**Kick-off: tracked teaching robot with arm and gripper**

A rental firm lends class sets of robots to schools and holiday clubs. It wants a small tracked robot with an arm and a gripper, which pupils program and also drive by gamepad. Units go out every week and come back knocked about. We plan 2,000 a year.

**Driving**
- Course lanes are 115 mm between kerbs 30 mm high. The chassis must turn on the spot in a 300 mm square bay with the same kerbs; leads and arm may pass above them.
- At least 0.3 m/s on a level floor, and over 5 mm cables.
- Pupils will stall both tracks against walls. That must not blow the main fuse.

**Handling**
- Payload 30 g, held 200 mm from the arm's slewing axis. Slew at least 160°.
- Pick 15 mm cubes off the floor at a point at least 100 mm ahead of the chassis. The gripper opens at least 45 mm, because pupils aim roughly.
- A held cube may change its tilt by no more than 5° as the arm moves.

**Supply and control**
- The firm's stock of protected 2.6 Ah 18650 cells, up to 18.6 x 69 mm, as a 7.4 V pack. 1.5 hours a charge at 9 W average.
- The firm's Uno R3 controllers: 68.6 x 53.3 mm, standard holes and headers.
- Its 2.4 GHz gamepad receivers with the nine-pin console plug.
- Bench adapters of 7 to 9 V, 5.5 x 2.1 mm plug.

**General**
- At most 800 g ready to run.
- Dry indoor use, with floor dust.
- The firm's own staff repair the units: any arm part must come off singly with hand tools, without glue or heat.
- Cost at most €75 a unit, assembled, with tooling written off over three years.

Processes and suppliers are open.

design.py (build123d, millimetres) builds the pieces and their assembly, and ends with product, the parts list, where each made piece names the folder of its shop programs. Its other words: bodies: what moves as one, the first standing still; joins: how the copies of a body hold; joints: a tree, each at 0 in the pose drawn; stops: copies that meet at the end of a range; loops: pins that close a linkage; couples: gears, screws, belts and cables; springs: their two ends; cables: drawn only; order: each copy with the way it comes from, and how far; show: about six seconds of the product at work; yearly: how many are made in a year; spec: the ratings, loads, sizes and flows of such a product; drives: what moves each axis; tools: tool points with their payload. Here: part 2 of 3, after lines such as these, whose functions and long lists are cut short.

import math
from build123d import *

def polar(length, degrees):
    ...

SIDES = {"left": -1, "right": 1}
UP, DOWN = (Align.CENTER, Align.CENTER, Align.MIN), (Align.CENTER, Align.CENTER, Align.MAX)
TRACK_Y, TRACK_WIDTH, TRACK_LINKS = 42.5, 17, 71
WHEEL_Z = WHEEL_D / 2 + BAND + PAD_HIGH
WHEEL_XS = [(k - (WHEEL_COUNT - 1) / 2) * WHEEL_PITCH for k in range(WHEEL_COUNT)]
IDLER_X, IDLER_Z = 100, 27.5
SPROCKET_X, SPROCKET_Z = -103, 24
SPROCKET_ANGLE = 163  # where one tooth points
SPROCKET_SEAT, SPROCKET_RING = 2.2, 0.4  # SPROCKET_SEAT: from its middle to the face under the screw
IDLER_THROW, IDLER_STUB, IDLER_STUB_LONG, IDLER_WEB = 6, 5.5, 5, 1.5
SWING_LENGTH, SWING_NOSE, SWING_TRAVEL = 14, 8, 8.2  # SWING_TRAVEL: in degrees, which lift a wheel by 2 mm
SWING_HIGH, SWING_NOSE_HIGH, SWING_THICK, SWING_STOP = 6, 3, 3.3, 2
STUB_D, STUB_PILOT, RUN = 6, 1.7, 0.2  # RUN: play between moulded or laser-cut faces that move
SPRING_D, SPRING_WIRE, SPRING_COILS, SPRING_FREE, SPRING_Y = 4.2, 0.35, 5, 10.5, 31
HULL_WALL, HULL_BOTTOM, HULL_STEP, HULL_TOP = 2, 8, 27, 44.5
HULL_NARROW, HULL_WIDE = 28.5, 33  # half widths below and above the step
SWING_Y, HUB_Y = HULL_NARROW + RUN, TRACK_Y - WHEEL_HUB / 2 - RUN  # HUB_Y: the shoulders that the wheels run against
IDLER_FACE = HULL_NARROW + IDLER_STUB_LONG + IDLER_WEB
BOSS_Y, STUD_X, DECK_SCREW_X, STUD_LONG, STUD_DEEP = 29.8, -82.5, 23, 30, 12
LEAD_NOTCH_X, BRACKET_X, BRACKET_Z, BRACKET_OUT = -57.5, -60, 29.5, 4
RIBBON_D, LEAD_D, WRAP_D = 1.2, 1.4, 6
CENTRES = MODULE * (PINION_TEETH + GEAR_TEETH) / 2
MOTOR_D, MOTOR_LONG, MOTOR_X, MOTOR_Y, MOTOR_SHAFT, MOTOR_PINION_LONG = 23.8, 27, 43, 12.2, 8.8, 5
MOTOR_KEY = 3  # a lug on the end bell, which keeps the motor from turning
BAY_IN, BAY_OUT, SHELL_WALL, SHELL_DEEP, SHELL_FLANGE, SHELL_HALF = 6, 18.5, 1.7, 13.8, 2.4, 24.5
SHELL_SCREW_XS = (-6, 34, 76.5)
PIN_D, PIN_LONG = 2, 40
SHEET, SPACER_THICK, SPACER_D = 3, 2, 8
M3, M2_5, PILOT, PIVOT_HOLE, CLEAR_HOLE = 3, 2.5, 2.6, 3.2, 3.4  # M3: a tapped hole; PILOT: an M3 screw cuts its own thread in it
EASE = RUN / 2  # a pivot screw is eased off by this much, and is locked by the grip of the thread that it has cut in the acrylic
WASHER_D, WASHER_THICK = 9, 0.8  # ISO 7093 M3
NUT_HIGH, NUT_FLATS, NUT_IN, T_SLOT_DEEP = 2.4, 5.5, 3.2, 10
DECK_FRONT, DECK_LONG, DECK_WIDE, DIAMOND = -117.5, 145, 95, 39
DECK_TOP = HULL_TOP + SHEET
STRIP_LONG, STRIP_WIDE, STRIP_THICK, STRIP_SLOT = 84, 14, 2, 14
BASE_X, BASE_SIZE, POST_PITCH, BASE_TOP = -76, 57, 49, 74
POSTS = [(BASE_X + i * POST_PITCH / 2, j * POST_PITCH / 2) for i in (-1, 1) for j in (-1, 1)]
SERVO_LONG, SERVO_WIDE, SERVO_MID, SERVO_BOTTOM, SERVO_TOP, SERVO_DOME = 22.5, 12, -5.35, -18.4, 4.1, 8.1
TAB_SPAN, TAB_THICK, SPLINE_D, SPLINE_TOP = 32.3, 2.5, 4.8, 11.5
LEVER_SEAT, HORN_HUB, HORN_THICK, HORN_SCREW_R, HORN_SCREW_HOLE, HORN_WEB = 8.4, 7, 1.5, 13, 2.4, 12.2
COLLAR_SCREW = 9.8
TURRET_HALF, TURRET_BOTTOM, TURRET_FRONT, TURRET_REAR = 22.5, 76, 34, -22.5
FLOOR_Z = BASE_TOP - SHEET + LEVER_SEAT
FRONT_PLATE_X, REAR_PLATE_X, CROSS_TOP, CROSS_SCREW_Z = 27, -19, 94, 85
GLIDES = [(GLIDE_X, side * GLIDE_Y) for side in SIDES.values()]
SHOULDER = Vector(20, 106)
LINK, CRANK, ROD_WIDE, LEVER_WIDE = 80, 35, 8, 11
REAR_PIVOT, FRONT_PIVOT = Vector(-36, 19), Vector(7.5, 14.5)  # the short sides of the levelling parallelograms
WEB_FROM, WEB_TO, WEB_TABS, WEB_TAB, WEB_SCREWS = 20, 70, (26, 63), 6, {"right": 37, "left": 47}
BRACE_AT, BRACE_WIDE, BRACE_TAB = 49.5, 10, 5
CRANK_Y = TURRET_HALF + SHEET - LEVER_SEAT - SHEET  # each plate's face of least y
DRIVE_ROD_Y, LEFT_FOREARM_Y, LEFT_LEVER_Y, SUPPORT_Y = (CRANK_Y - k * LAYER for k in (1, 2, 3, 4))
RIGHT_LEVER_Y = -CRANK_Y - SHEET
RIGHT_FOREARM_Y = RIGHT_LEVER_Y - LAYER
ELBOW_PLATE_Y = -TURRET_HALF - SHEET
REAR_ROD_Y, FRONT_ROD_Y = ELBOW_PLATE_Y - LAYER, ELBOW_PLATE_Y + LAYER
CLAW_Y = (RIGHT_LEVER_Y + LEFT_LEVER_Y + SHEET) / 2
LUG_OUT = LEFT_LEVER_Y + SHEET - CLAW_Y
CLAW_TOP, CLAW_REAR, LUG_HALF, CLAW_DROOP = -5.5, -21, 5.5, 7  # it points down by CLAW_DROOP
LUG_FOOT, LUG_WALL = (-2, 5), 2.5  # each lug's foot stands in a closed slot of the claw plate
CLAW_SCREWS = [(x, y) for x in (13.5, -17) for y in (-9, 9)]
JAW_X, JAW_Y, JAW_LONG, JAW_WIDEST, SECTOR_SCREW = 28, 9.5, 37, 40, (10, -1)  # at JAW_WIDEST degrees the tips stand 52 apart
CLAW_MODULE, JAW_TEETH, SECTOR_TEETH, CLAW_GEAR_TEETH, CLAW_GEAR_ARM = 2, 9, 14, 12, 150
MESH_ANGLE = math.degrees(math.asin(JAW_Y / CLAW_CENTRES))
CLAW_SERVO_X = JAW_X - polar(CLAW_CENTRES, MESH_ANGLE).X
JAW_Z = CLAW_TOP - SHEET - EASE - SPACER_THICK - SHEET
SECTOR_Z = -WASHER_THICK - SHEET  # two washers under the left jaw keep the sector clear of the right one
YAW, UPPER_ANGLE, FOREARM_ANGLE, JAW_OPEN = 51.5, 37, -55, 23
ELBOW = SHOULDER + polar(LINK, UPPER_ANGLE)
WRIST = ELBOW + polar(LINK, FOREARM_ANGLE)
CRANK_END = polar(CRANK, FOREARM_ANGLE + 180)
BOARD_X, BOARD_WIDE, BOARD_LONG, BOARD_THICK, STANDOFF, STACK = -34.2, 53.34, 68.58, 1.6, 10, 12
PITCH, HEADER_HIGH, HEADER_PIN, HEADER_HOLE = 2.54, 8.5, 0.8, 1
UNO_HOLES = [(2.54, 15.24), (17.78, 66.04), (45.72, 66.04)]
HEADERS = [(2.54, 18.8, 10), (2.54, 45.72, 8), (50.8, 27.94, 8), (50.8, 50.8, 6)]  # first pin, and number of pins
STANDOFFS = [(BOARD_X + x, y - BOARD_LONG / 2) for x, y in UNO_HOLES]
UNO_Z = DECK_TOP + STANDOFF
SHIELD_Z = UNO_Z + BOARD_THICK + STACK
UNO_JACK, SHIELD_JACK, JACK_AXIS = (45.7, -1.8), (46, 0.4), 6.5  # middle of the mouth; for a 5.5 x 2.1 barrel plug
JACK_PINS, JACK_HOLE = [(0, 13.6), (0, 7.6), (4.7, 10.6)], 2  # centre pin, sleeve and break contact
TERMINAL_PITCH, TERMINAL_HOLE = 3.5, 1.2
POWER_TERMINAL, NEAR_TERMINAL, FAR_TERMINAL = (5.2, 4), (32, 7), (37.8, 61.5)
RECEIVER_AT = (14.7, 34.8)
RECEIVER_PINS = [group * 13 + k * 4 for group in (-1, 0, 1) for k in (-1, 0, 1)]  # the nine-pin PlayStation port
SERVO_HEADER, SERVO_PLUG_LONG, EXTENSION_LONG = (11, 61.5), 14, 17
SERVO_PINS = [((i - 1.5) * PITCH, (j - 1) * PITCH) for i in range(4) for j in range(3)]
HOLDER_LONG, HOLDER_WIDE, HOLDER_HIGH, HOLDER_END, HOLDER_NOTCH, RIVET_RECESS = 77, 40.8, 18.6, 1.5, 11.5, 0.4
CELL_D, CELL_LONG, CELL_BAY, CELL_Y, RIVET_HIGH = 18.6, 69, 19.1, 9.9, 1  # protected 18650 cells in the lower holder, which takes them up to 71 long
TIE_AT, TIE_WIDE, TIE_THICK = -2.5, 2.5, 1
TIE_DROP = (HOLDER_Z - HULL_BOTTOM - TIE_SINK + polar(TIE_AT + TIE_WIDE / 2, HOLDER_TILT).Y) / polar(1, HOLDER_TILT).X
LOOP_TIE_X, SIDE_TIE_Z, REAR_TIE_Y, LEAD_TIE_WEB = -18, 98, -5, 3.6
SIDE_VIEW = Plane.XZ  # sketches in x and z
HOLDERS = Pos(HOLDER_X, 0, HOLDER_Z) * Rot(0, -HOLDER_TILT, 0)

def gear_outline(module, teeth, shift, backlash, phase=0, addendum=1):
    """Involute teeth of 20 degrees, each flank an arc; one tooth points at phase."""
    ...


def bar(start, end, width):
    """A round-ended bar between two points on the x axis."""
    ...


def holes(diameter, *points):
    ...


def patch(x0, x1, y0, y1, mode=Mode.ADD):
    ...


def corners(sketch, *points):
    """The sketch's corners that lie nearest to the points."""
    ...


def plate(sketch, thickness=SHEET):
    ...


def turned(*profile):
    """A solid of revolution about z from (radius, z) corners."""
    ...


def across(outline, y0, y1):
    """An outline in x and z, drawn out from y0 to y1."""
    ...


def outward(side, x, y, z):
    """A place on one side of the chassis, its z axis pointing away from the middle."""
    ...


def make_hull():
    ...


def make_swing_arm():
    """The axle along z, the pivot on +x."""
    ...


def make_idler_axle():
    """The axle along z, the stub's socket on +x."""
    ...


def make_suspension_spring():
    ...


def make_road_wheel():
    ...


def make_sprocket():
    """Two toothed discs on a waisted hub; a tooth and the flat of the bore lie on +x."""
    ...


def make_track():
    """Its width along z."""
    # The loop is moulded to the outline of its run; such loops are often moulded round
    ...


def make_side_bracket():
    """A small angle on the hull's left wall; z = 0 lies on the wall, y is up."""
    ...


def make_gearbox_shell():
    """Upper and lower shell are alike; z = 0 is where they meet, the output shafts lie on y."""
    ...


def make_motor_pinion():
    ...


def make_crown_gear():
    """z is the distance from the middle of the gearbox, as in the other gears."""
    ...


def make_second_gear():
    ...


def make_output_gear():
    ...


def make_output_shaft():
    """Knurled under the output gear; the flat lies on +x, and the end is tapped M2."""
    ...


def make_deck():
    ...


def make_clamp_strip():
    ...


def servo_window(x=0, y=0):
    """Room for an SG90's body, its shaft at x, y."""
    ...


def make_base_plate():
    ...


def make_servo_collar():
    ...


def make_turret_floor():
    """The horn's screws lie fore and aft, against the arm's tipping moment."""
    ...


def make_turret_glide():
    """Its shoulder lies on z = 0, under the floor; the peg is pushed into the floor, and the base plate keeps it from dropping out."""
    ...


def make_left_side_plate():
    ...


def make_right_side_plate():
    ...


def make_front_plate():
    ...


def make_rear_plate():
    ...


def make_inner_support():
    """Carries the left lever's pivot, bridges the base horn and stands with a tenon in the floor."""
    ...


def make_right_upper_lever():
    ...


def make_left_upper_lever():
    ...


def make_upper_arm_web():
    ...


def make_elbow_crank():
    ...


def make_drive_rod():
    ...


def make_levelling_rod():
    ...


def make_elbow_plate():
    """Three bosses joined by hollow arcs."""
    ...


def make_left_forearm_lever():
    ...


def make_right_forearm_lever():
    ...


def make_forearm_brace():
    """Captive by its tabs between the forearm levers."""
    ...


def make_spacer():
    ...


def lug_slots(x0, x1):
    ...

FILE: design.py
def make_claw_plate():
    with BuildSketch() as claw:
        half = [(CLAW_REAR, LUG_OUT), (JAW_X - 13, LUG_OUT), (JAW_X - 5, JAW_Y + 4), (JAW_X + 4.5, JAW_Y + 4)]
        Polygon(*[(x, -y) for x, y in half], *reversed(half), align=None)
        fillet(claw.vertices(), 3.5)
        with Locations((sum(LUG_FOOT) / 2, 0)):
            RectangleRounded(LUG_FOOT[1] - LUG_FOOT[0] + 2 * LUG_WALL, 2 * (LUG_OUT + LUG_WALL), 2)
        servo_window(CLAW_SERVO_X)
        lug_slots(*LUG_FOOT)
        holes(PILOT, *CLAW_SCREWS)
        holes(PIVOT_HOLE, (JAW_X, JAW_Y), (JAW_X, -JAW_Y))
    return plate(claw.sketch)


def make_claw_collar():
    with BuildSketch() as collar:
        patch(CLAW_REAR, CLAW_SCREWS[0][0] + 4, -LUG_OUT, LUG_OUT)
        fillet(collar.vertices(), 2.5)
        servo_window(CLAW_SERVO_X)
        patch(CLAW_SERVO_X + 5, CLAW_SERVO_X + 8.2, -2.2, 2.2, Mode.SUBTRACT)  # lets the lead through
        lug_slots(-LUG_HALF, LUG_HALF)
        holes(PIVOT_HOLE, *CLAW_SCREWS)
    return plate(collar.sketch)


def lug():
    """Drawn in x and z about the wrist; the collar lies on its ears and keeps its foot in the claw plate."""
    with BuildSketch() as outline:
        Circle(LUG_HALF)
        patch(-LUG_HALF, LUG_HALF, CLAW_TOP, 0)
        patch(-LUG_HALF - 3, LUG_HALF + 3, CLAW_TOP, CLAW_TOP + TAB_THICK)
        patch(*LUG_FOOT, CLAW_TOP - SHEET, CLAW_TOP)
    return outline.sketch


def make_left_wrist_lug():
    with BuildSketch() as outline:
        add(lug())
        holes(PILOT, (0, 0))
    return plate(outline.sketch)


def make_right_wrist_lug():
    with BuildSketch() as outline:
        add(lug())
        eye = FRONT_PIVOT.rotate(Axis.Z, CLAW_DROOP)
        SlotCenterPoint(eye / 2, eye, ROD_WIDE)
        holes(PILOT, (0, 0), eye)
    return plate(outline.sketch)


def jaw(first_tooth):
    """Drawn closed, x forward from its pivot and y away from the other jaw."""
    grip, throat, back, step = 0.05 - JAW_Y, -6.4, 3.8, 3.4
    pad = [(JAW_LONG - k * step + dx, grip + dy) for k in range(3) for dx, dy in ((0, 0), (-step / 2, 0.8))]
    inner = [(24 - k * step + dx, throat + dy) for k in range(4) for dx, dy in ((0, 0), (-step / 2, 0.7))]
    with BuildSketch() as outline:
        add(gear_outline(CLAW_MODULE, JAW_TEETH, 0.3, 0.3, first_tooth, 0.95))
        Polygon((0, throat), (10.5, throat), *reversed(inner), (JAW_LONG - 3 * step, grip), *reversed(pad), (26, back), (0, back), align=None)
        holes(PILOT, (0, 0))
    return outline.sketch


def make_left_jaw():
    with BuildSketch() as outline:
        add(jaw(270))
        holes(PILOT, SECTOR_SCREW)
    return plate(outline.sketch)


def make_right_jaw():
    return plate(jaw(270 + 180 / JAW_TEETH))


def make_toothed_sector():
    """Screwed under the left jaw, and drawn in its frame."""
    step, mesh = 360 / SECTOR_TEETH, 180 + MESH_ANGLE - JAW_OPEN
    with BuildSketch() as sector:
        add(gear_outline(CLAW_MODULE, SECTOR_TEETH, -0.05, 0.3, mesh))
        Polygon((0, 0), polar(30, mesh + 2.5 * step), (30, -30), polar(40, mesh - 5.5 * step), polar(11.6, mesh - 5.5 * step), (13.5, 0), align=None, mode=Mode.SUBTRACT)
        Circle(6)
        SlotCenterPoint(Vector(SECTOR_SCREW) / 2, SECTOR_SCREW, ROD_WIDE + 1)
        holes(PILOT, (0, 0))
        holes(PIVOT_HOLE, SECTOR_SCREW)
    return plate(sector.sketch)


def make_claw_gear():
    """A gap on +x meets the sector; the arm takes the horn's screw."""
    with BuildSketch() as gear:
        add(gear_outline(CLAW_MODULE, CLAW_GEAR_TEETH, 0.05, 0.3, 180 / CLAW_GEAR_TEETH))
        screw = polar(HORN_SCREW_R, CLAW_GEAR_ARM)
        SlotCenterPoint(screw / 2, screw, ROD_WIDE + 1.4)
        holes(HORN_HUB + RUN, (0, 0))
        holes(HORN_SCREW_HOLE, screw)
    return plate(gear.sketch)


# ---------------------------------------------------------------- shield

def row(count, pitch):
    return [(k - (count - 1) / 2) * pitch for k in range(count)]


def uno_outline():
    with BuildSketch() as outline:
        Polygon((0, 0), (BOARD_WIDE, 0), (BOARD_WIDE, 66), (50.8, 66), (48.3, BOARD_LONG), (15.2, BOARD_LONG), (12.7, 66), (1.5, 66), (0, 64.5), align=None)
    return outline.sketch


SHIELD_OUTLINE = [(0, 0), (BOARD_WIDE, 0), (BOARD_WIDE, BOARD_LONG), (0, BOARD_LONG)]


def make_motor_shield():
    """The bare board, with the holes of its connectors."""
    with BuildSketch() as board:
        Polygon(*SHIELD_OUTLINE, align=None)
        holes(HEADER_HOLE, *[(x, y + k * PITCH) for x, y, count in HEADERS for k in range(count)])
        holes(HEADER_HOLE, *[Vector(SERVO_HEADER) + p for p in SERVO_PINS], *[Vector(RECEIVER_AT) + (0, y) for y in RECEIVER_PINS])
        for at, ways in ((POWER_TERMINAL, 2), (NEAR_TERMINAL, 5), (FAR_TERMINAL, 5)):
            holes(TERMINAL_HOLE, *[Vector(at) + (x, 0) for x in row(ways, TERMINAL_PITCH)])
        holes(JACK_HOLE, *[Vector(SHIELD_JACK) + p for p in JACK_PINS])
    return plate(board.sketch, BOARD_THICK)


# ---------------------------------------------------------------- bought parts

def cap_screw(d, length):
    """ISO 4762."""
    head, key = {2.5: (4.5, 2), 3: (5.5, 2.5)}[d]
    with BuildPart() as screw:
        add(turned((0, -length), (d / 2 - 0.3, -length), (d / 2, 0.3 - length), (d / 2, 0), (head / 2, 0), (head / 2, d - 0.3), (head / 2 - 0.25, d), (0, d)))
        with BuildSketch(Plane.XY.offset(d)):
            RegularPolygon(key / 2, 6, major_radius=False)
        extrude(amount=-0.55 * d, mode=Mode.SUBTRACT)
    return screw.part


def hexagon_bolt(length):
    """ISO 4017 M3."""
    with BuildPart() as bolt:
        add(hexagon(NUT_FLATS, 2, M3))
        with Locations((0, 0, 2)):
            Cylinder(M3 / 2, length + 2, align=DOWN)
    return bolt.part


def pan_screw(d, length, head, high, point=0.0, flange=0.0):
    """A cross-recessed pan head screw; a tapping screw has a point, and may have a flange."""
    tip = [(0.1 * d, -length), (d / 2, point - length)] if point else [(d / 2 - 0.2, -length), (d / 2, 0.2 - length)]
    rim = [(flange / 2, 0), (flange / 2, 0.5), (head / 2, 0.5)] if flange else [(head / 2, 0)]
    with BuildPart() as screw:
        add(turned((0, -length), *tip, (d / 2, 0), *rim, (head / 2, 0.55 * high), (head / 3, high), (0, high)))
        with Locations([Pos(0, 0, high) * Rot(0, 0, turn) for turn in (0, 90)]):
            Box(0.55 * head, 0.5, high, mode=Mode.SUBTRACT)
    return screw.part


def hexagon(flats, high, bore):
    """A nut, or the body of a standoff."""
    with BuildPart() as part:
        with BuildSketch():
            RegularPolygon(flats / 2, 6, major_radius=False)
            Circle(bore / 2, mode=Mode.SUBTRACT)
        extrude(amount=high)
    return part.part


def make_washer():
    return turned((PIVOT_HOLE / 2, 0), (WASHER_D / 2, 0), (WASHER_D / 2, WASHER_THICK), (PIVOT_HOLE / 2, WASHER_THICK))


def pin(d, length):
    return turned((0, 0), (d / 2 - 0.2, 0), (d / 2, 0.2), (d / 2, length - 0.2), (d / 2 - 0.2, length), (0, length))


def make_motor():
    """260 frame, its shaft along +z from the front face."""
    r = MOTOR_D / 2
    with BuildPart() as motor:
        add(turned((1.03, 1.7), (3.08, 1.7), (3.08, 0), (r - 0.8, 0), (r, -0.8), (r, -MOTOR_LONG), (5, -MOTOR_LONG), (5, -MOTOR_LONG - 2), (0, -MOTOR_LONG - 2), (0, -MOTOR_LONG), (1.03, -MOTOR_LONG)))
        with Locations([(6.5, way * 4.5, -MOTOR_LONG) for way in (-1, 1)]):
            Box(2, 0.5, 3.5, align=DOWN)
        with Locations((2.2 - r, 0, -MOTOR_LONG)):
            Box(3.6, MOTOR_KEY, 1.9, align=DOWN)
    return motor.part


def make_servo():
    with BuildPart() as servo:
        with BuildSketch(Plane.XY.offset(SERVO_BOTTOM)):
            with Locations((SERVO_MID, 0)):
                RectangleRounded(SERVO_LONG, SERVO_WIDE, 0.8)
        extrude(amount=SERVO_TOP - SERVO_BOTTOM)
        chamfer(servo.edges().group_by(Axis.Z)[0], 0.5)
        # Seam of the bottom cover, and its four screws
        with BuildSketch(Plane.XY.offset(SERVO_BOTTOM + 4.2)):
            with Locations((SERVO_MID, 0)):
                Rectangle(SERVO_LONG + 2, SERVO_WIDE + 2)
                RectangleRounded(SERVO_LONG - 0.5, SERVO_WIDE - 0.5, 0.6, mode=Mode.SUBTRACT)
        extrude(amount=0.3, mode=Mode.SUBTRACT)
        with Locations((SERVO_MID, 0, SERVO_BOTTOM)):
            with GridLocations(SERVO_LONG - 3.8, SERVO_WIDE - 3.8, 2, 2):
                Cylinder(1.1, 1.6, mode=Mode.SUBTRACT)
        with BuildSketch():
            with Locations((SERVO_MID, 0)):
                RectangleRounded(TAB_SPAN, SERVO_WIDE, 1)
            holes(2, (SERVO_MID - 13.9, 0), (SERVO_MID + 13.9, 0))
        extrude(amount=-TAB_THICK)
        with BuildSketch(Plane.XY.offset(SERVO_TOP)):
            Circle(5.8)
            bar(-6.2, 0, 5.6)
        extrude(amount=SERVO_DOME - SERVO_TOP)
        Cylinder(SPLINE_D / 2 + 0.05, SERVO_DOME, align=UP, mode=Mode.SUBTRACT)
    return servo.part


def make_servo_output():
    """The 4.8 mm, 20-tooth spline, drawn plain."""
    return turned((0, 0.1), (SPLINE_D / 2, 0.1), (SPLINE_D / 2, SPLINE_TOP), (1, SPLINE_TOP), (1, SPLINE_TOP - 5.5), (0, SPLINE_TOP - 5.5))


def servo_horn(cross):
    """The servo's cross horn or its single-arm horn, in the servo's frame, a long arm along +x."""
    top = LEVER_SEAT + SHEET + HORN_THICK
    with BuildPart() as horn:
        with BuildSketch(Plane.XY.offset(top - HORN_THICK)):
            Polygon((-HORN_SCREW_R, -2.3), (0, -3.3), (HORN_SCREW_R, -2.3), (HORN_SCREW_R, 2.3), (0, 3.3), (-HORN_SCREW_R, 2.3), align=None)
            SlotCenterToCenter(2 * HORN_SCREW_R + 0.4, 4.6)
            SlotOverall(17, 4, rotation=90)
            holes(1.6, (-HORN_SCREW_R, 0), (HORN_SCREW_R, 0))
            holes(1, *[(way * r, 0) for way in (-1, 1) for r in (5.5, 7.8, 10.1)], (0, 6.5), (0, -6.5))
            if not cross:
                patch(0, 2 * HORN_SCREW_R, -3.3, 3.3, Mode.INTERSECT)
        extrude(amount=HORN_THICK)
        with Locations((0, 0, LEVER_SEAT)):
            Cylinder(HORN_HUB / 2, top - LEVER_SEAT, align=UP)
        add(turned((0, 0), (SPLINE_D / 2 - 0.02, 0), (SPLINE_D / 2 - 0.02, SPLINE_TOP), (1.1, SPLINE_TOP), (1.1, HORN_WEB), (2.2, HORN_WEB), (2.2, top), (0, top)), mode=Mode.SUBTRACT)
    return horn.part


def make_controller():
    """The Uno's board with its chips and capacitors."""
    with BuildPart() as uno:
        with BuildSketch():
            add(uno_outline())
            holes(3.2, *UNO_HOLES, (50.8, 13.97))
        extrude(amount=BOARD_THICK)
        with Locations((0, 0, BOARD_THICK)):
            for x, y, wide, long, high in ((36, 46, 7, 7, 1.2), (24, 19, 10, 4, 1.6), (35.5, 7, 6.5, 3.5, 1.7), (27, 4, 3.2, 1.6, 1), (27, 9, 3.2, 1.6, 1), (33, 2, 5, 1.6, 1.2)):
                with Locations((x, y)):
                    Box(wide, long, high, align=UP)
            with Locations((37.5, 18), (44.5, 20)):
                Cylinder(3.15, 5.4, align=UP)
    return uno.part


def barrel_socket(pins):
    """For a 5.5 x 2.1 plug that comes from -y."""
    with BuildPart() as jack:
        Box(9, 3.5, 10.9, align=(Align.CENTER, Align.MIN, Align.MIN))
        Box(8.6, 14, JACK_AXIS, align=(Align.CENTER, Align.MIN, Align.MIN))
        with Locations(Pos(0, 0, JACK_AXIS) * Rot(-90, 0, 0)):
            Cylinder(4.2, 14, align=UP)
            add(turned((1, 1.5), (0, 1.5), (0, 0), (3.2, 0), (3.2, 3), (2.75, 3.5), (2.75, 10), (1, 10)), mode=Mode.SUBTRACT)
        for at in pins:
            with Locations(at):
                Cylinder(0.9, BOARD_THICK + 0.6, align=DOWN)
    return jack.part


def controller_header(count):
    """One of the Uno's sockets; the first pin at the origin, the row along y."""
    with BuildPart() as header:
        with Locations((0, (count - 1) * PITCH / 2, 0)):
            Box(2.5, count * PITCH, HEADER_HIGH, align=UP)
        with Locations([(0, k * PITCH, 1.5) for k in range(count)]):
            Cylinder(HEADER_PIN / 2 - 0.01, HEADER_HIGH, align=UP, mode=Mode.SUBTRACT)
    return header.part


def make_usb_socket():
    """USB type B, its mouth toward -y at y = 0."""
    with BuildPart() as usb:
        Box(12, 16.3, 10.9, align=(Align.CENTER, Align.MIN, Align.MIN))
        with BuildSketch(SIDE_VIEW):
            Polygon((-4.2, 1.6), (4.2, 1.6), (4.2, 7.8), (2.8, 9.3), (-2.8, 9.3), (-4.2, 7.8), align=None)
            patch(-2.8, 2.8, 3.9, 7.1, Mode.SUBTRACT)
        extrude(amount=-8.5, mode=Mode.SUBTRACT)
    return usb.part


def make_reset_button():
    with BuildPart() as button:
        Box(4.5, 4.5, 1.8, align=UP)
        Cylinder(1.7, 3.4, align=UP)
    return button.part


def stacking_header(count):
    """The first pin at the origin, the row along y."""
    with BuildPart() as header:
        with Locations((0, (count - 1) * PITCH / 2, 0)):
            Box(2.5, count * PITCH, HEADER_HIGH, align=UP)
        with Locations([(0, k * PITCH, 0) for k in range(count)]):
            Cylinder(HEADER_PIN / 2, BOARD_THICK + STACK - 1.5, align=DOWN)
            with Locations((0, 0, HEADER_HIGH)):
                Box(1.1, 1.1, 4, align=DOWN, mode=Mode.SUBTRACT)
    return header.part


def terminal(ways, pins=True):
    """A screw terminal block along x; the wires come from -y."""
    with BuildPart() as block:
        with BuildSketch(Plane.YZ):
            section = Polygon((-3.4, 0), (3.4, 0), (3.4, 6), (2.2, 8.5), (-2.2, 8.5), (-3.4, 4.8), align=None)
        extrude(amount=ways * TERMINAL_PITCH / 2 + 0.15, both=True)
        with Locations([(x, 0, 0) for x in row(ways, TERMINAL_PITCH)]):
            with Locations((0, -2, 2.6)):
                Box(2.4, 5, 3.2, mode=Mode.SUBTRACT)
            with Locations((0, 0, 8.5)):
                Cylinder(1.35, 2.4, mode=Mode.SUBTRACT)
                Box(0.5, 2.4, 3.6, mode=Mode.SUBTRACT)
            with Locations((0, -3.4, 0)):
                Box(1, 0.8, 1, align=UP, mode=Mode.SUBTRACT)
            if pins:
                Cylinder(0.5, 3.4, align=DOWN)
        if ways == 5:
            # The seam between a two-way and a three-way block
            with BuildSketch(Plane.YZ.offset(-TERMINAL_PITCH / 2)):
                patch(-4, 4, 0, 9)
                add(offset(section, -0.3, mode=Mode.PRIVATE), mode=Mode.SUBTRACT)
            extrude(amount=0.1, both=True, mode=Mode.SUBTRACT)
    return block.part


def make_servo_header():
    with BuildPart() as header:
        Box(4 * PITCH, 3 * PITCH, 2.5, align=UP)
        with Locations([(x, y, -3) for x, y in SERVO_PINS]):
            Cylinder(HEADER_PIN / 2, 11.5, align=UP)
    return header.part


def make_servo_plug():
    with BuildPart() as plug:
        Box(2.45, 3 * PITCH, SERVO_PLUG_LONG, align=UP)
        with Locations([(0, y, 0) for y in row(3, PITCH)]):
            Cylinder(HEADER_PIN / 2 - 0.01, 7, align=UP, mode=Mode.SUBTRACT)
    return plug.part


def make_extension_plug():
    """Joins the claw servo's lead to its extension; the leads run along z."""
    with BuildPart() as plug:
        Box(2.6, 3 * PITCH, EXTENSION_LONG, align=UP)
        with Locations([(1.3, y, EXTENSION_LONG / 2) for y in row(3, PITCH)]):
            Box(0.8, 1.4, 3, mode=Mode.SUBTRACT)
    return plug.part


def receiver_lobes():
    with BuildSketch() as lobes:
        with Locations([(0, y) for y in RECEIVER_PINS[1::3]]):
            RectangleRounded(4.6, 11.6, 1.5)
    return lobes.sketch


def make_receiver_socket():
    with BuildPart() as socket:
        with BuildSketch():
            RectangleRounded(7, 40, 2)
        extrude(amount=6.5)
        with BuildSketch(Plane.XY.offset(1.5)):
            offset(receiver_lobes(), -0.01)
        extrude(amount=5, mode=Mode.SUBTRACT)
        with Locations([(0, y, 0) for y in RECEIVER_PINS]):
            Cylinder(HEADER_PIN / 2, 3, align=DOWN)
    return socket.part


RECEIVER_TOP = 52


def make_receiver():
    """z = 0 lies on its socket."""
    thick, wide, neck = 11.5, 45, 14.5
    with BuildPart() as receiver:
        with BuildSketch(Plane.XY.offset(neck)):
            RectangleRounded(thick, wide, 2)
        extrude(amount=RECEIVER_TOP - neck)
        fillet(receiver.edges().group_by(Axis.Z)[-1], 1)
        # The seam between its halves, grip grooves on its edges and four screw holes
        with BuildSketch(Plane.YZ.offset(-1.5)):
            patch(-wide, wide, neck, RECEIVER_TOP + 1)
            patch(0.4 - wide / 2, wide / 2 - 0.4, 0, RECEIVER_TOP - 0.4, Mode.SUBTRACT)
        extrude(amount=0.3, mode=Mode.SUBTRACT)
        with Locations([Pos(0, way * wide / 2, z) * Rot(0, -15, 0) for way in (-1, 1) for z in (23, 33, 44)]):
            Box(thick + 2, 0.8, 0.6, mode=Mode.SUBTRACT)
        with Locations([Pos(-thick / 2, way * 18.5, z) * Rot(0, 90, 0) for way in (-1, 1) for z in (26, 43)]):
            Cylinder(2, 5, mode=Mode.SUBTRACT)
        # The step line across its broad face
        with Locations((-thick / 2, 0, neck + 4)):
            Box(0.6, wide, 0.4, mode=Mode.SUBTRACT)
        with BuildSketch():
            RectangleRounded(9, 42, 3)
        extrude(amount=neck)
        extrude(receiver_lobes(), amount=-4.5)
    return receiver.part


def make_receiver_lamp():
    return turned((0, 0), (1.5, 0), (1.5, 0.8), (1.1, 1.7), (0, 2.1))


def make_barrel_plug():
    """5.5 x 2.1 with a screw terminal; y = 0 at the socket's mouth, its axis on y."""
    with BuildPart() as plug:
        for y, wide, high in ((0.5, 9, 8.5), (11, 13, 10), (22, 13, 10)):
            with BuildSketch(SIDE_VIEW.offset(y)):
                RectangleRounded(wide, high, 1.5)
        loft(ruled=True)
        with Locations([(0, -y, 5) for y in (4, 6, 8, 10)]):
            Box(14, 0.7, 1.8, mode=Mode.SUBTRACT)
        with Locations(Rot(-90, 0, 0)):
            add(turned((0, -0.5), (2.75, -0.5), (2.75, 9.5), (1.05, 9.5), (1.05, 0.5), (0, 0.5)))
    return plug.part


def make_plug_terminal():
    with BuildPart() as block:
        with BuildSketch(Plane.YZ):
            Polygon((0, -5), (0, 5), (-5, 5), (-7.5, 2), (-7.5, -5), align=None)
        extrude(amount=5.2, both=True)
        with Locations([(x, 0, 0) for x in row(2, 5)]):
            with Locations((0, -6, -1)):
                Box(3.4, 7, 3.6, mode=Mode.SUBTRACT)
            with Locations((0, -3, 5)):
                Cylinder(1.7, 3, mode=Mode.SUBTRACT)
    return block.part


def cell_holder(notched):
    inside, end = HOLDER_LONG - 2 * HOLDER_END, HOLDER_LONG / 2 - HOLDER_END
    with BuildPart() as holder:
        with BuildSketch(Plane.YZ) as outline:
            section = Rectangle(HOLDER_WIDE, HOLDER_HIGH, align=(Align.CENTER, Align.MIN))
            for ends, radius in zip(section.vertices().group_by(Axis.Y), (1.5, 3.5 if notched else 0.5)):
                fillet(corners(outline.sketch_local, *ends), radius)
        extrude(amount=HOLDER_LONG / 2, both=True)
        with Locations([(0, way * CELL_Y, 0) for way in (-1, 1)]):
            with Locations((0, 0, 1.2)):
                Box(inside, CELL_BAY, HOLDER_HIGH, align=UP, mode=Mode.SUBTRACT)
            with Locations(Pos(0, 0, CELL_D / 2) * Rot(0, 90, 0)):
                Cylinder(CELL_BAY / 2, inside, mode=Mode.SUBTRACT)
            Box(inside, 6, 4, mode=Mode.SUBTRACT)
        if notched:
            # The long walls are lower than the ends, with finger notches
            wall = HOLDER_HIGH - 3.4
            half = [(end, HOLDER_HIGH + 1), (end, HOLDER_NOTCH + 1), (end - 4, HOLDER_NOTCH + 1), (end - 5.5, wall), (10.5, wall), (9, HOLDER_NOTCH)]
            add(across([*half, *[(-x, z) for x, z in reversed(half)]], -30, 30), mode=Mode.SUBTRACT)
        with Locations((0, 0, HOLDER_NOTCH)):
            Box(inside - 12, 3, 10, align=UP, mode=Mode.SUBTRACT)
        with Locations([Pos(i * HOLDER_LONG / 2, j * CELL_Y, CELL_D / 2) * Rot(0, 90, 0) for i in (-1, 1) for j in (-1, 1)]):
            Cylinder(1.5, 2 * HOLDER_END + 0.2, mode=Mode.SUBTRACT)
            # A round recess outside each rivet
            Cylinder(3.2, 2 * RIVET_RECESS, mode=Mode.SUBTRACT)
    return holder.part


def make_holder_rivet():
    """z = 0 on the inner face of an end wall; a spring's tail lies under its head."""
    wall = HOLDER_END - RIVET_RECESS
    return turned((0, RIVET_HIGH), (2.4, RIVET_HIGH), (3, 0.8), (3, 0.72), (2, 0.72), (2, 0), (1.5, 0), (1.5, -wall), (2, -wall), (1.8, -HOLDER_END - 0.15), (0, -HOLDER_END - 0.15))


def holder_spring(length):
    """A conical contact spring; its tail curls round the rivet that holds it on the wall."""
    wire, turns = 0.7, 4
    with BuildPart() as spring:
        with BuildLine() as coil:
            Spline(*[polar(r, angle) + (0, 0, wire / 2) for r, angle in zip((2.4, 2.4, 2.4, 2.4, 2.4, 2.7, 3.2, 3.8, 4.4, 4.9), range(-450, 0, 45))],
                   *[polar(5.2 - 2.6 * t, 360 * turns * t) + (0, 0, wire / 2 + (length - wire) * t) for t in (k / (8 * turns) for k in range(8 * turns + 1))])
        with BuildSketch(Plane(coil.line @ 0, z_dir=coil.line % 0)):
            Circle(wire / 2)
        sweep(is_frenet=True)
    return spring.part


def make_cell():
    r, can = CELL_D / 2, CELL_LONG - 1.2
    return turned((0, 0), (r - 0.4, 0), (r, 0.5), (r, can - 0.5), (r - 0.4, can), (3.3, can), (3.3, CELL_LONG), (0, CELL_LONG))


def make_cable_tie():
    """Round both holders and through the hull's floor, in the holders' frame."""
    with BuildPart() as tie:
        with BuildSketch(Plane.YZ):
            with Locations((0, (HOLDER_NOTCH - TIE_DROP) / 2)):
                RectangleRounded(HOLDER_WIDE + 2 * TIE_THICK, HOLDER_NOTCH + TIE_DROP + 2 * TIE_THICK, TIE_THICK)
                Rectangle(HOLDER_WIDE, HOLDER_NOTCH + TIE_DROP, mode=Mode.SUBTRACT)
        extrude(amount=TIE_WIDE / 2, both=True)
        with Locations((0, HOLDER_WIDE / 2 + 2, -6)):  # its head
            Box(4.5, 3.6, 4.5)
    return tie.part


def edge_tie(web, bundle):
    """Through a hole and round a plate's edge at y = 0, over a bundle that runs along x on the plate's face at z = 0."""
    with BuildPart() as tie:
        with BuildSketch(Plane.YZ) as band:
            patch(-web - TIE_THICK, TIE_THICK, -SHEET - TIE_THICK, bundle + TIE_THICK)
            fillet(band.vertices(), TIE_THICK)
            patch(-web, 0, -SHEET, bundle, Mode.SUBTRACT)
        extrude(amount=TIE_WIDE / 2, both=True)
        with Locations((0, -web / 2, bundle + TIE_THICK / 2)):
            Box(4.5, 4.5, 3.6, align=UP)
    return tie.part


# ---------------------------------------------------------------- places

TURRET = Pos(BASE_X, 0, 0) * Rot(0, 0, 180 + YAW)
CLAW = TURRET * Pos(WRIST.X, CLAW_Y, WRIST.Y) * Rot(0, CLAW_DROOP, 0)
UNO = Pos(BOARD_X, -BOARD_LONG / 2, UNO_Z)
ON_UNO = UNO * Pos(0, 0, BOARD_THICK)
SHIELD = Pos(BOARD_X, -BOARD_LONG / 2, SHIELD_Z)
ON_SHIELD = SHIELD * Pos(0, 0, BOARD_THICK)
PLUG = ON_UNO * Pos(*UNO_JACK, JACK_AXIS)
EXTENSION = TURRET * Pos(-31, -9.5, 106.5) * Rot(7, 6, 0) * Rot(0, 0, -50)
LOOP_TIE = Pos(LOOP_TIE_X, DECK_WIDE / 2, DECK_TOP)
LEAD_TIES = [TURRET * Plane((TURRET_REAR, -TURRET_HALF - SHEET, SIDE_TIE_Z), x_dir=(0, 0, 1), z_dir=(0, -1, 0)).location,
             TURRET * Plane((REAR_PLATE_X, REAR_TIE_Y, CROSS_TOP), x_dir=(0, -1, 0), z_dir=(-1, 0, 0)).location]
GEARBOX = Pos(SPROCKET_X, 0, SPROCKET_Z)
MOTORS = [GEARBOX * Pos(MOTOR_X, side * MOTOR_Y, 0) * Rot(0, -90, 0) for side in SIDES.values()]
STATIONS = [(side, x) for side in SIDES.values() for x in WHEEL_XS]
LOWER_HOLDER = HOLDERS * Pos(0, 0, -HOLDER_HIGH)
FLIP = Rot(180, 0, 0)
# Base, shoulder, elbow and claw servo, and how each one's horn is turned
SERVOS = [Pos(BASE_X, 0, BASE_TOP - SHEET),
          TURRET * Pos(SHOULDER.X, -TURRET_HALF - SHEET, SHOULDER.Y) * Rot(-90, 0, 0),
          TURRET * Pos(SHOULDER.X, TURRET_HALF + SHEET, SHOULDER.Y) * Rot(90, 0, 0),
          CLAW * Pos(CLAW_SERVO_X, 0, CLAW_TOP) * FLIP]
HORNS = [servo * Rot(0, 0, turn) for servo, turn in zip(SERVOS, (YAW, -UPPER_ANGLE, FOREARM_ANGLE + 180, -CLAW_GEAR_ARM - MESH_ANGLE))]
HORN_SCREWS = [horn * Pos(way * HORN_SCREW_R, 0, LEVER_SEAT) * FLIP for horn in HORNS for way in (1, -1)][:-1]  # the claw's horn has one
LEFT_JAW = CLAW * Pos(JAW_X, JAW_Y, JAW_Z) * Rot(0, 0, JAW_OPEN)
RIGHT_JAW = CLAW * Pos(JAW_X, -JAW_Y, JAW_Z + SHEET) * FLIP * Rot(0, 0, JAW_OPEN)


def upright(at, y, angle=0):
    """A plate of the arm that stands from y to y + SHEET."""
    return TURRET * Pos(at.X, y + SHEET, at.Y) * Rot(90, 0, 0) * Rot(0, 0, angle)


def sideways(at, y, side):
    """A screw of the arm whose head bears at y and looks to the left (1) or the right (-1)."""
    return TURRET * Pos(at.X, y, at.Y) * Rot(-90 * side, 0, 0)


def lying(at, angle):
    """The middle plane of a plate that lies between two levers."""
    return TURRET * Pos(at.X, 0, at.Y) * Rot(0, -angle, 0)


def contact(holder, end, bay):
    """On the inner face of a holder's end wall, z toward the cell."""
    return holder * Pos(end * (HOLDER_LONG / 2 - HOLDER_END), bay * CELL_Y, CELL_D / 2) * Rot(0, -90 * end, 0)


NOUGHT = Vector(0, 0)
# The screws in T-slots: right and left in the front plate, the rear plate and the arm's web; z = 0 on the slotted plate's edge
T_SLOTS = [sideways(Vector(x + SHEET / 2, CROSS_SCREW_Z), side * TURRET_HALF, side) for x in (FRONT_PLATE_X, REAR_PLATE_X) for side in (-1, 1)] + [
    lying(SHOULDER, UPPER_ANGLE) * Pos(WEB_SCREWS[name], y, 0) * Rot(-90 * side, 0, 0) * Rot(0, 0, 90) for name, y, side in (("right", RIGHT_LEVER_Y + SHEET, -1), ("left", LEFT_LEVER_Y, 1))]

if __name__ == "__main__":
    hull, shell, track, sprocket, wheel = make_hull(), make_gearbox_shell(), make_track(), make_sprocket(), make_road_wheel()
    swing_arm, idler_axle, spring = make_swing_arm(), make_idler_axle(), make_suspension_spring()
    pinion, crown, second, output_gear, output_shaft = make_motor_pinion(), make_crown_gear(), make_second_gear(), make_output_gear(), make_output_shaft()
    collar, levelling_rod, spacer, glide = make_servo_collar(), make_levelling_rod(), make_spacer(), make_turret_glide()
    motor, motor_shaft, gear_pin = make_motor(), pin(PIN_D, MOTOR_SHAFT + MOTOR_LONG - 0.1), pin(PIN_D, PIN_LONG)
    servo, servo_output, horn = make_servo(), make_servo_output(), servo_horn(cross=True)
    m3x6, m3x8, m3x10, m3x12, m3x30, board_screw = cap_screw(3, 6), cap_screw(3, 8), cap_screw(3, 10), cap_screw(3, 12), hexagon_bolt(30), cap_screw(2.5, 6)

    nut, standoff, washer, stud = hexagon(NUT_FLATS, NUT_HIGH, M3), hexagon(4.7, STANDOFF, M2_5), make_washer(), turned((0, 0), (1.5, 0), (1.5, -STUD_LONG), (0, -STUD_LONG))
    horn_screw, shell_screw, deck_screw = pan_screw(2.2, 6.5, 4.2, 1.8, 1.8), pan_screw(2.2, 9.5, 4.2, 1.8, 1.8), pan_screw(2.9, 9.5, 5.5, 2.4, 2.3)
    swing_screw, m2x5 = pan_screw(2.2, 5, 4.2, 1.6, 0.8, 8), pan_screw(2, 5, 4, 1.6)
    eight_way, five_way, servo_plug = stacking_header(8), terminal(5), make_servo_plug()
    rivet, cell, lead_tie = make_holder_rivet(), make_cell(), edge_tie(LEAD_TIE_WEB, RIBBON_D)
    free_spring, pressed_spring = holder_spring(13), holder_spring(HOLDER_LONG - 2 * HOLDER_END - CELL_LONG - RIVET_HIGH)
    assembly = Compound(children=[
        Location() * hull,  # Hull-1
        *[GEARBOX * turn * shell for turn in (Location(), FLIP)],  # Gearbox shell
        *[GEARBOX * Pos(x, 0, SHELL_FLANGE) * shell_screw for x in SHELL_SCREW_XS],  # Gearbox screw
        *[place * motor for place in MOTORS],  # Track motor
        *[place * Pos(0, 0, 0.1 - MOTOR_LONG) * motor_shaft for place in MOTORS],  # Track motor rotor
        *[place * Pos(0, 0, MOTOR_SHAFT - MOTOR_PINION_LONG) * pinion for place in MOTORS],  # Motor pinion
        *[GEARBOX * outward(1, k * CENTRES, -PIN_LONG / 2, 0) * gear_pin for k in (1, 2)],  # Gear pin
        *[GEARBOX * outward(side, 2 * CENTRES, 0, 0) * crown for side in SIDES.values()],  # Crown gear
        *[GEARBOX * outward(side, CENTRES, 0, 0) * second for side in SIDES.values()],  # Second gear
        *[GEARBOX * outward(side, 0, 0, 0) * output_gear for side in SIDES.values()],  # Output gear
        *[GEARBOX * outward(side, 0, 0, 0) * Rot(0, 0, -side * SPROCKET_ANGLE) * output_shaft for side in SIDES.values()],  # Output shaft
        *[GEARBOX * outward(side, 0, TRACK_Y, 0) * Rot(0, 0, -side * SPROCKET_ANGLE) * sprocket for side in SIDES.values()],  # Sprocket
        *[GEARBOX * outward(side, 0, TRACK_Y + SPROCKET_SEAT, 0) * m2x5 for side in SIDES.values()],  # Sprocket screw
        *[outward(side, x, SWING_Y, WHEEL_Z) * swing_arm for side, x in STATIONS],  # Swing arm
        *[outward(side, x + SWING_LENGTH, SWING_Y + SWING_THICK + RUN, WHEEL_Z) * swing_screw for side, x in STATIONS],  # Swing arm screw
        *[Pos(x, side * SPRING_Y, WHEEL_Z + SWING_HIGH / 2) * spring for side, x in STATIONS],  # Suspension spring
        *[outward(side, x, TRACK_Y, WHEEL_Z) * wheel for side, x in STATIONS],  # Road wheel
        *[outward(side, IDLER_X, SWING_Y, IDLER_Z) * Rot(0, 0, 90 * side) * idler_axle for side in SIDES.values()],  # Idler axle
        *[outward(side, IDLER_X, IDLER_FACE, IDLER_Z - IDLER_THROW) * horn_screw for side in SIDES.values()],  # Idler screw
        *[outward(side, IDLER_X, TRACK_Y, IDLER_Z) * wheel for side in SIDES.values()],  # Idler wheel
        *[Pos(0, side * TRACK_Y, 0) * Rot(90, 0, 0) * track for side in SIDES.values()],  # Track
        outward(-1, BRACKET_X, HULL_WIDE, BRACKET_Z) * make_side_bracket(),  # Side bracket-1
        outward(-1, BRACKET_X, HULL_WIDE + BRACKET_OUT, BRACKET_Z) * pan_screw(1.4, 8, 2.6, 1, 0.8),  # Bracket screw-1
        Pos(0, 0, HULL_TOP) * make_deck(),  # Deck-1
        *[Pos(DECK_SCREW_X, side * BOSS_Y, DECK_TOP) * deck_screw for side in SIDES.values()],  # Deck screw
        Pos(STUD_X, 0, DECK_TOP) * make_clamp_strip(),  # Clamp strip-1
        *[Pos(STUD_X, side * BOSS_Y, HULL_TOP - STUD_DEEP + STUD_LONG) * stud for side in SIDES.values()],  # Stud
        *[Pos(STUD_X, side * BOSS_Y, DECK_TOP + STRIP_THICK) * washer for side in SIDES.values()],  # Washer
        *[Pos(STUD_X, side * BOSS_Y, DECK_TOP + STRIP_THICK + WASHER_THICK) * nut for side in SIDES.values()],  # Stud nut
        *[Pos(x, y, HULL_TOP) * FLIP * m3x30 for x, y in POSTS],  # Post screw
        *[Pos(x, y, DECK_TOP) * nut for x, y in POSTS],  # Post nut
        SERVOS[0] * make_base_plate(),  # Base plate-1
        *[place * servo for place in SERVOS],  # Servo
        *[place * servo_output for place in HORNS],  # Servo output
        *[place * horn for place in HORNS[:3]],  # Servo horn
        HORNS[3] * servo_horn(cross=False),  # Claw horn-1
        *[place * Pos(0, 0, HORN_WEB) * m2x5 for place in HORNS],  # Spline screw
        *[place * horn_screw for place in HORN_SCREWS],  # Horn screw
        *[place * Pos(0, 0, -TAB_THICK - SHEET) * collar for place in SERVOS[:3]],  # Servo collar
        *[place * Pos(SERVO_MID, way * COLLAR_SCREW, -TAB_THICK - SHEET) * FLIP * m3x10 for place in SERVOS[:3] for way in (-1, 1)],  # Collar screw
        TURRET * Pos(0, 0, FLOOR_Z) * make_turret_floor(),  # Turret floor-1
        *[TURRET * Pos(x, y, FLOOR_Z) * glide for x, y in GLIDES],  # Turret glide
        upright(NOUGHT, TURRET_HALF) * make_left_side_plate(),  # Left side plate-1
        upright(NOUGHT, -TURRET_HALF - SHEET) * make_right_side_plate(),  # Right side plate-1
        TURRET * Pos(FRONT_PLATE_X, 0, 0) * Plane.YZ.location * make_front_plate(),  # Front plate-1
        TURRET * Pos(REAR_PLATE_X, 0, 0) * Plane.YZ.location * make_rear_plate(),  # Rear plate-1
        upright(NOUGHT, SUPPORT_Y) * make_inner_support(),  # Inner support-1
        *[place * Pos(0, 0, SHEET) * m3x12 for place in T_SLOTS],  # Slot screw
        *[place * Pos(0, 0, -NUT_IN - NUT_HIGH) * nut for place in T_SLOTS],  # Slot nut
        upright(SHOULDER, RIGHT_LEVER_Y, UPPER_ANGLE) * make_right_upper_lever(),  # Right upper lever-1
        upright(SHOULDER, LEFT_LEVER_Y, UPPER_ANGLE) * make_left_upper_lever(),  # Left upper lever-1
        lying(SHOULDER, UPPER_ANGLE) * Pos(0, 0, -SHEET / 2) * make_upper_arm_web(),  # Upper arm web-1
        upright(SHOULDER, CRANK_Y, FOREARM_ANGLE + 180) * make_elbow_crank(),  # Elbow crank-1
        upright(SHOULDER + CRANK_END, DRIVE_ROD_Y, UPPER_ANGLE) * make_drive_rod(),  # Drive rod-1
        upright(SHOULDER + REAR_PIVOT, REAR_ROD_Y, UPPER_ANGLE) * levelling_rod,  # Levelling rod-1
        upright(ELBOW + FRONT_PIVOT, FRONT_ROD_Y, FOREARM_ANGLE) * levelling_rod,  # Levelling rod-2
        upright(ELBOW, ELBOW_PLATE_Y) * make_elbow_plate(),  # Elbow plate-1
        upright(ELBOW, LEFT_FOREARM_Y, FOREARM_ANGLE) * make_left_forearm_lever(),  # Left forearm lever-1
        upright(ELBOW, RIGHT_FOREARM_Y, FOREARM_ANGLE) * make_right_forearm_lever(),  # Right forearm lever-1
        lying(ELBOW, FOREARM_ANGLE) * Pos(BRACE_AT, CLAW_Y, -SHEET / 2) * make_forearm_brace(),  # Forearm brace-1
        sideways(ELBOW, RIGHT_FOREARM_Y - EASE, -1) * spacer,  # Spacer-1
        sideways(WRIST + FRONT_PIVOT, RIGHT_LEVER_Y - EASE, -1) * spacer,  # Spacer-2
        *[CLAW * Pos(JAW_X, way * JAW_Y, JAW_Z + SHEET) * spacer for way in (1, -1)],  # Spacer
        sideways(SHOULDER + CRANK_END, CRANK_Y + SHEET + EASE, 1) * m3x8,  # Pivot screw-1
        sideways(ELBOW + CRANK_END, DRIVE_ROD_Y + SHEET + EASE, 1) * m3x8,  # Pivot screw-2
        sideways(ELBOW, LEFT_FOREARM_Y + SHEET + EASE, 1) * m3x8,  # Pivot screw-3
        sideways(ELBOW + REAR_PIVOT, REAR_ROD_Y - EASE, -1) * m3x8,  # Pivot screw-4
        sideways(ELBOW + FRONT_PIVOT, FRONT_ROD_Y + SHEET + EASE, 1) * m3x8,  # Pivot screw-5
        sideways(SHOULDER, LEFT_LEVER_Y + SHEET + EASE, 1) * m3x8,  # Pivot screw-6
        sideways(SHOULDER + REAR_PIVOT, REAR_ROD_Y - EASE, -1) * m3x8,  # Pivot screw-7
        sideways(WRIST, LEFT_FOREARM_Y + SHEET + EASE, 1) * m3x6,  # Wrist screw-1
        sideways(WRIST, RIGHT_FOREARM_Y - EASE, -1) * m3x6,  # Wrist screw-2
        sideways(WRIST + FRONT_PIVOT, FRONT_ROD_Y - EASE, -1) * m3x10,  # Middle pivot screw-1
        sideways(ELBOW, ELBOW_PLATE_Y - EASE, -1) * cap_screw(3, 14),  # Elbow screw-1
        CLAW * Pos(JAW_X, JAW_Y, CLAW_TOP + EASE) * m3x12,  # Long pivot screw-1
        CLAW * Pos(JAW_X, -JAW_Y, CLAW_TOP + EASE) * m3x10,  # Middle pivot screw-2
        CLAW * Pos(0, 0, CLAW_TOP - SHEET) * make_claw_plate(),  # Claw plate-1
        CLAW * Pos(0, 0, CLAW_TOP + TAB_THICK) * make_claw_collar(),  # Claw collar-1
        *[CLAW * Pos(x, y, CLAW_TOP + TAB_THICK + SHEET) * m3x10 for x, y in CLAW_SCREWS],  # Claw screw
        upright(WRIST, LEFT_LEVER_Y, -CLAW_DROOP) * make_left_wrist_lug(),  # Left wrist lug-1
        upright(WRIST, RIGHT_LEVER_Y, -CLAW_DROOP) * make_right_wrist_lug(),  # Right wrist lug-1
        LEFT_JAW * make_left_jaw(),  # Left jaw-1
        RIGHT_JAW * make_right_jaw(),  # Right jaw-1
        *[LEFT_JAW * Pos(x, y, -WASHER_THICK) * washer for x, y in ((0, 0), SECTOR_SCREW)],  # Sector washer
        LEFT_JAW * Pos(0, 0, SECTOR_Z) * make_toothed_sector(),  # Toothed sector-1
        LEFT_JAW * Pos(*SECTOR_SCREW, SECTOR_Z) * FLIP * m3x8,  # Sector screw-1
        CLAW * Pos(CLAW_SERVO_X, 0, CLAW_TOP - LEVER_SEAT - SHEET) * Rot(0, 0, MESH_ANGLE) * make_claw_gear(),  # Claw gear-1
        *[Pos(x, y, DECK_TOP) * Rot(0, 0, 30) * standoff for x, y in STANDOFFS],  # Standoff
        *[Pos(x, y, HULL_TOP) * FLIP * board_screw for x, y in STANDOFFS],  # Standoff screw
        *[ON_UNO * Pos(x, y, 0) * board_screw for x, y in UNO_HOLES],  # Board screw
        UNO * make_controller(),  # Controller board-1
        ON_UNO * Pos(*HEADERS[0][:2], 0) * controller_header(10),  # Controller ten-way socket-1
        *[ON_UNO * Pos(x, y, 0) * controller_header(8) for x, y, _ in HEADERS[1:3]],  # Controller eight-way socket
        ON_UNO * Pos(*HEADERS[3][:2], 0) * controller_header(6),  # Controller six-way socket-1
        ON_UNO * Pos(*UNO_JACK, 0) * barrel_socket([]),  # Controller barrel socket-1
        ON_UNO * Pos(15.2, -6.3, 0) * make_usb_socket(),  # Controller USB socket-1
        ON_UNO * Pos(4.2, 5, 0) * make_reset_button(),  # Controller reset button-1
        SHIELD * make_motor_shield(),  # Motor shield-1
        ON_SHIELD * Pos(*HEADERS[0][:2], 0) * stacking_header(10),  # Ten-way header-1
        *[ON_SHIELD * Pos(x, y, 0) * eight_way for x, y, _ in HEADERS[1:3]],  # Eight-way header
        ON_SHIELD * Pos(*HEADERS[3][:2], 0) * stacking_header(6),  # Six-way header-1
        ON_SHIELD * Pos(*POWER_TERMINAL, 0) * terminal(2),  # Power terminal-1
        ON_SHIELD * Pos(*NEAR_TERMINAL, 0) * five_way,  # Motor terminal-1
        ON_SHIELD * Pos(*FAR_TERMINAL, 0) * Rot(0, 0, 180) * five_way,  # Motor terminal-2
        ON_SHIELD * Pos(*SHIELD_JACK, 0) * barrel_socket(JACK_PINS),  # Barrel socket-1
        ON_SHIELD * Pos(*SERVO_HEADER, 0) * make_servo_header(),  # Servo header-1
        *[ON_SHIELD * Pos(*SERVO_HEADER, 2.5) * Pos(x, 0, 0) * servo_plug for x in row(4, PITCH)],  # Servo plug
        EXTENSION * make_extension_plug(),  # Extension plug-1
        ON_SHIELD * Pos(*RECEIVER_AT, 0) * make_receiver_socket(),  # Receiver socket-1
        ON_SHIELD * Pos(*RECEIVER_AT, 6.5) * make_receiver(),  # Receiver-1
        ON_SHIELD * Pos(*RECEIVER_AT, 6.5 + RECEIVER_TOP) * Pos(0.6, 0, 0) * make_receiver_lamp(),  # Receiver lamp-1
        PLUG * make_barrel_plug(),  # Barrel plug-1
        PLUG * Pos(0, -22, 0) * make_plug_terminal(),  # Barrel plug terminal-1
        LOWER_HOLDER * cell_holder(notched=False),  # Lower cell holder-1
        HOLDERS * cell_holder(notched=True),  # Cell holder-1
        *[contact(place, end, bay) * rivet for place in (LOWER_HOLDER, HOLDERS) for end in (-1, 1) for bay in (-1, 1)],  # Holder contact
        *[contact(LOWER_HOLDER, end, -end) * pressed_spring for end in (-1, 1)],  # Pressed holder spring
        *[contact(HOLDERS, end, -end) * free_spring for end in (-1, 1)],  # Holder spring
        *[contact(LOWER_HOLDER, end, end) * Pos(0, 0, RIVET_HIGH + CELL_LONG) * FLIP * cell for end in (-1, 1)],  # Cell
        HOLDERS * Pos(TIE_AT, 0, 0) * make_cable_tie(),  # Cable tie-1
        LOOP_TIE * edge_tie(WRAP_D, WRAP_D),  # Loop tie-1
        *[place * lead_tie for place in LEAD_TIES],  # Lead tie
    ])


# ---------------------------------------------------------------- product

def copies(name, *numbers):
    return [f"{name}-{k}" for k in numbers]


def first(name, count):
    return copies(name, *range(1, count + 1))


def made(name, material, finish):
    return {name: {"folder": name.lower().replace(" ", "_"), "material": material, "finish": finish}}


def bought(what, finish, material, grams, **more):
    return {"bought": what, "finish": finish, "material": material, "grams": grams, **more}


def thread(male, d, pitch, z0, z1, places=((0, 0),)):
    return [{"male": male, "d": d, "pitch": pitch, "from": [x, y, z0], "to": [x, y, z1]} for x, y in places]


def spot(frame, x=0, y=0, z=0):
    return [round(v, 3) for v in (frame * Pos(x, y, z)).position]


def pivot(at, y=0):
    return spot(TURRET, at.X, y, at.Y)


def way(x, y, z):
    """A direction of the turret."""
    return spot(Rot(0, 0, 180 + YAW), x, y, z)


def sloping(angle):
    """A direction in the arm's plane, so many degrees above level."""
    return way(polar(1, angle).X, 0, polar(1, angle).Y)


def hinge(name, on, at, axis, moves=None, **more):
    return {"name": name, "type": "hinge", "on": on, "moves": moves or name, "at": at, "axis": axis, **more}


def put(names, direction=(0, 0, 1), travel=40):
    return {"put": [names] if isinstance(names, str) else names, "from": list(direction), "travel": travel}


def built(name, steps, direction=(0, 0, 1), travel=60):
    """A group that is built aside, and then put in."""
    return [{"group": name, "steps": steps}, put("@" + name, direction, travel)]


BLACK, GREEN, BLUE, WHITE = "#141414 plastic", "#5b9136 plastic", "#2b93e0 plastic", "#ececec plastic"
SERVO = "SG90 micro servo 5 V, 0.18 N m, with potentiometer, its lead ordered to length, 450 mm at most"
MOTOR = "brushed DC motor, 260 frame, 3 to 9 V, 12000 rpm at 7.4 V, with knurled shaft, suppression capacitor and thermal switch in the end bell"
CONTROLLER = "Arduino Uno R3 compatible controller, 7 to 12 V"
RECEIVER = "PS2 wireless receiver 2.4 GHz, 3.3 V"
BARREL_PLUG = "barrel plug 5.5 x 2.1 with screw terminal, 2 A"
HOLDER = "holder for two 18650 cells in series, with leads"
# All cut from impact-modified acrylic sheet
ACRYLIC = ["Deck", "Base plate", "Servo collar", "Turret floor", "Left side plate", "Right side plate", "Front plate", "Rear plate", "Inner support",
           "Right upper lever", "Left upper lever", "Upper arm web", "Elbow crank", "Drive rod", "Levelling rod", "Elbow plate", "Left forearm lever",
           "Right forearm lever", "Forearm brace", "Spacer", "Claw plate", "Claw collar", "Left wrist lug", "Right wrist lug", "Left jaw", "Right jaw",
           "Toothed sector", "Claw gear"]
# The wrist screws alone end inside their lugs, short of the claw collar that lies behind them
SELF_THREADING = {6: ["Wrist screw"], 8: ["Pivot screw", "Sector screw"], 10: ["Collar screw", "Claw screw", "Middle pivot screw"], 12: ["Long pivot screw"], 14: ["Elbow screw"]}
STANDARD = {"ISO4762 M3x12": ["Slot screw"], "ISO4017 M3x30": ["Post screw"], "ISO4762 M2.5x6": ["Board screw", "Standoff screw"],
            "ISO4032 M3": ["Stud nut", "Post nut", "Slot nut"], "ISO7045 M2x5": ["Spline screw"],
            "TAPPING 2.2x6.5": ["Horn screw", "Idler screw"], "TAPPING 2.2x9.5": ["Gearbox screw"], "ISO2338 2x40": ["Gear pin"]}
CONTROLLER_PARTS = ["Controller board-1", "Controller ten-way socket-1", *first("Controller eight-way socket", 2), "Controller six-way socket-1",
                    "Controller barrel socket-1", "Controller USB socket-1", "Controller reset button-1"]
SHIELD_HEADERS = ["Ten-way header-1", *first("Eight-way header", 2), "Six-way header-1"]
SHIELD_PARTS = [*SHIELD_HEADERS, "Power terminal-1", *first("Motor terminal", 2), "Barrel socket-1", "Servo header-1", "Receiver socket-1"]

pieces = {
    **made("Hull", "ABS", BLACK), **made("Gearbox shell", "ABS", "#303030 plastic"), **made("Track", "rubber NR", "#262626 rubber"),
    **made("Sprocket", "ABS", GREEN), **made("Road wheel", "ABS", GREEN), "Idler wheel": made("Road wheel", "ABS", GREEN)["Road wheel"],
    **made("Swing arm", "acetal (POM)", BLACK), **made("Idler axle", "acetal (POM)", BLACK), **made("Suspension spring", "stainless steel 304", "stainless steel"),
    **made("Motor pinion", "acetal (POM)", WHITE), **made("Crown gear", "acetal (POM)", WHITE), **made("Second gear", "acetal (POM)", WHITE),
    **made("Output gear", "acetal (POM)", WHITE), **made("Output shaft", "stainless steel 303", "stainless steel"),
    **made("Side bracket", "ABS", "#35a535 plastic"), **made("Clamp strip", "ABS", "#f5a31a plastic"), **made("Motor shield", "FR4", "#101a33 plastic"),
    **{name: made(name, "acrylic", BLACK)[name] for name in ACRYLIC}, **made("Turret glide", "PTFE", WHITE),
    **{name: {"bought": size, "finish": "stainless steel"} for size, names in STANDARD.items() for name in names},
    **{name: bought(f"hexagon socket cap screw M3 x {length}, which cuts its own thread in the acrylic", "stainless steel", "stainless steel 304", round(0.42 + 0.045 * length, 2), threads=thread(True, M3, -0.5, 0, -length))
       for length, names in SELF_THREADING.items() for name in names},
    "Sprocket screw": {"bought": "ISO7045 M2x5", "finish": "blackened steel"},
    "Deck screw": {"bought": "TAPPING 2.9x9.5", "finish": "blackened steel"},
    "Bracket screw": bought("pan head tapping screw 1.4 x 8", "blackened steel", "steel", 0.12, threads=thread(True, 1.4, -0.55, 0, -8)),
    **{name: bought("large washer ISO 7093 M3", "stainless steel", "stainless steel 304", 0.35) for name in ("Washer", "Sector washer")},
    "Stud": {"bought": "ROD M3x30", "finish": "blackened steel"},
    "Swing arm screw": bought("flanged tapping screw 2.2 x 5", "blackened steel", "steel", 0.3, threads=thread(True, 2.2, -0.8, 0, -5)),
    "Standoff": bought("hexagon standoff M2.5 x 10, tapped through", "brass", "brass", 1.3, threads=thread(False, M2_5, 0.45, STANDOFF, 0)),
    "Track motor": bought(MOTOR, "zinc steel", "steel", 27), "Track motor rotor": bought(MOTOR, "steel", "steel", 0.9),
    "Servo": bought(SERVO, "#1c3cc8 plastic", "PC", 8.5),
    "Servo output": bought(SERVO, WHITE, "acetal (POM)", 0.5, threads=thread(False, 2, 0.4, SPLINE_TOP, SPLINE_TOP - 5.5)),
    "Servo horn": bought("cross horn for a 4.8 mm, 20-tooth spline", WHITE, "PA6", 0.4),
    "Claw horn": bought("single-arm horn for a 4.8 mm, 20-tooth spline", WHITE, "PA6", 0.25),
    "Controller board": bought(CONTROLLER, "#16245c paint", "FR4", 16), "Controller USB socket": bought(CONTROLLER, "nickel", "steel", 3.5),
    "Controller barrel socket": bought(CONTROLLER, BLACK, "PBT-GF30", 1.5), "Controller reset button": bought(CONTROLLER, "#d8321e plastic", "PA6", 0.2),
    **{f"Controller {ways}-way socket": bought(CONTROLLER, BLACK, "PBT-GF30", grams) for ways, grams in (("ten", 0.8), ("eight", 0.7), ("six", 0.5))},
    **{f"{ways}-way header": bought(f"stacking header 1 x {count}, 2.54 mm, 3 A", BLACK, "PBT-GF30", count / 8) for ways, count in (("Ten", 10), ("Eight", 8), ("Six", 6))},
    "Power terminal": bought("screw terminal block, 2 ways, 3.5 mm, 10 A", BLUE, "PA6", 1.2),
    "Motor terminal": bought("screw terminal block, 5 ways, 3.5 mm, 10 A", BLUE, "PA6", 3),
    "Barrel socket": bought("barrel socket 5.5 x 2.1 with break contact, 5 A", BLACK, "PBT-GF30", 1.5),
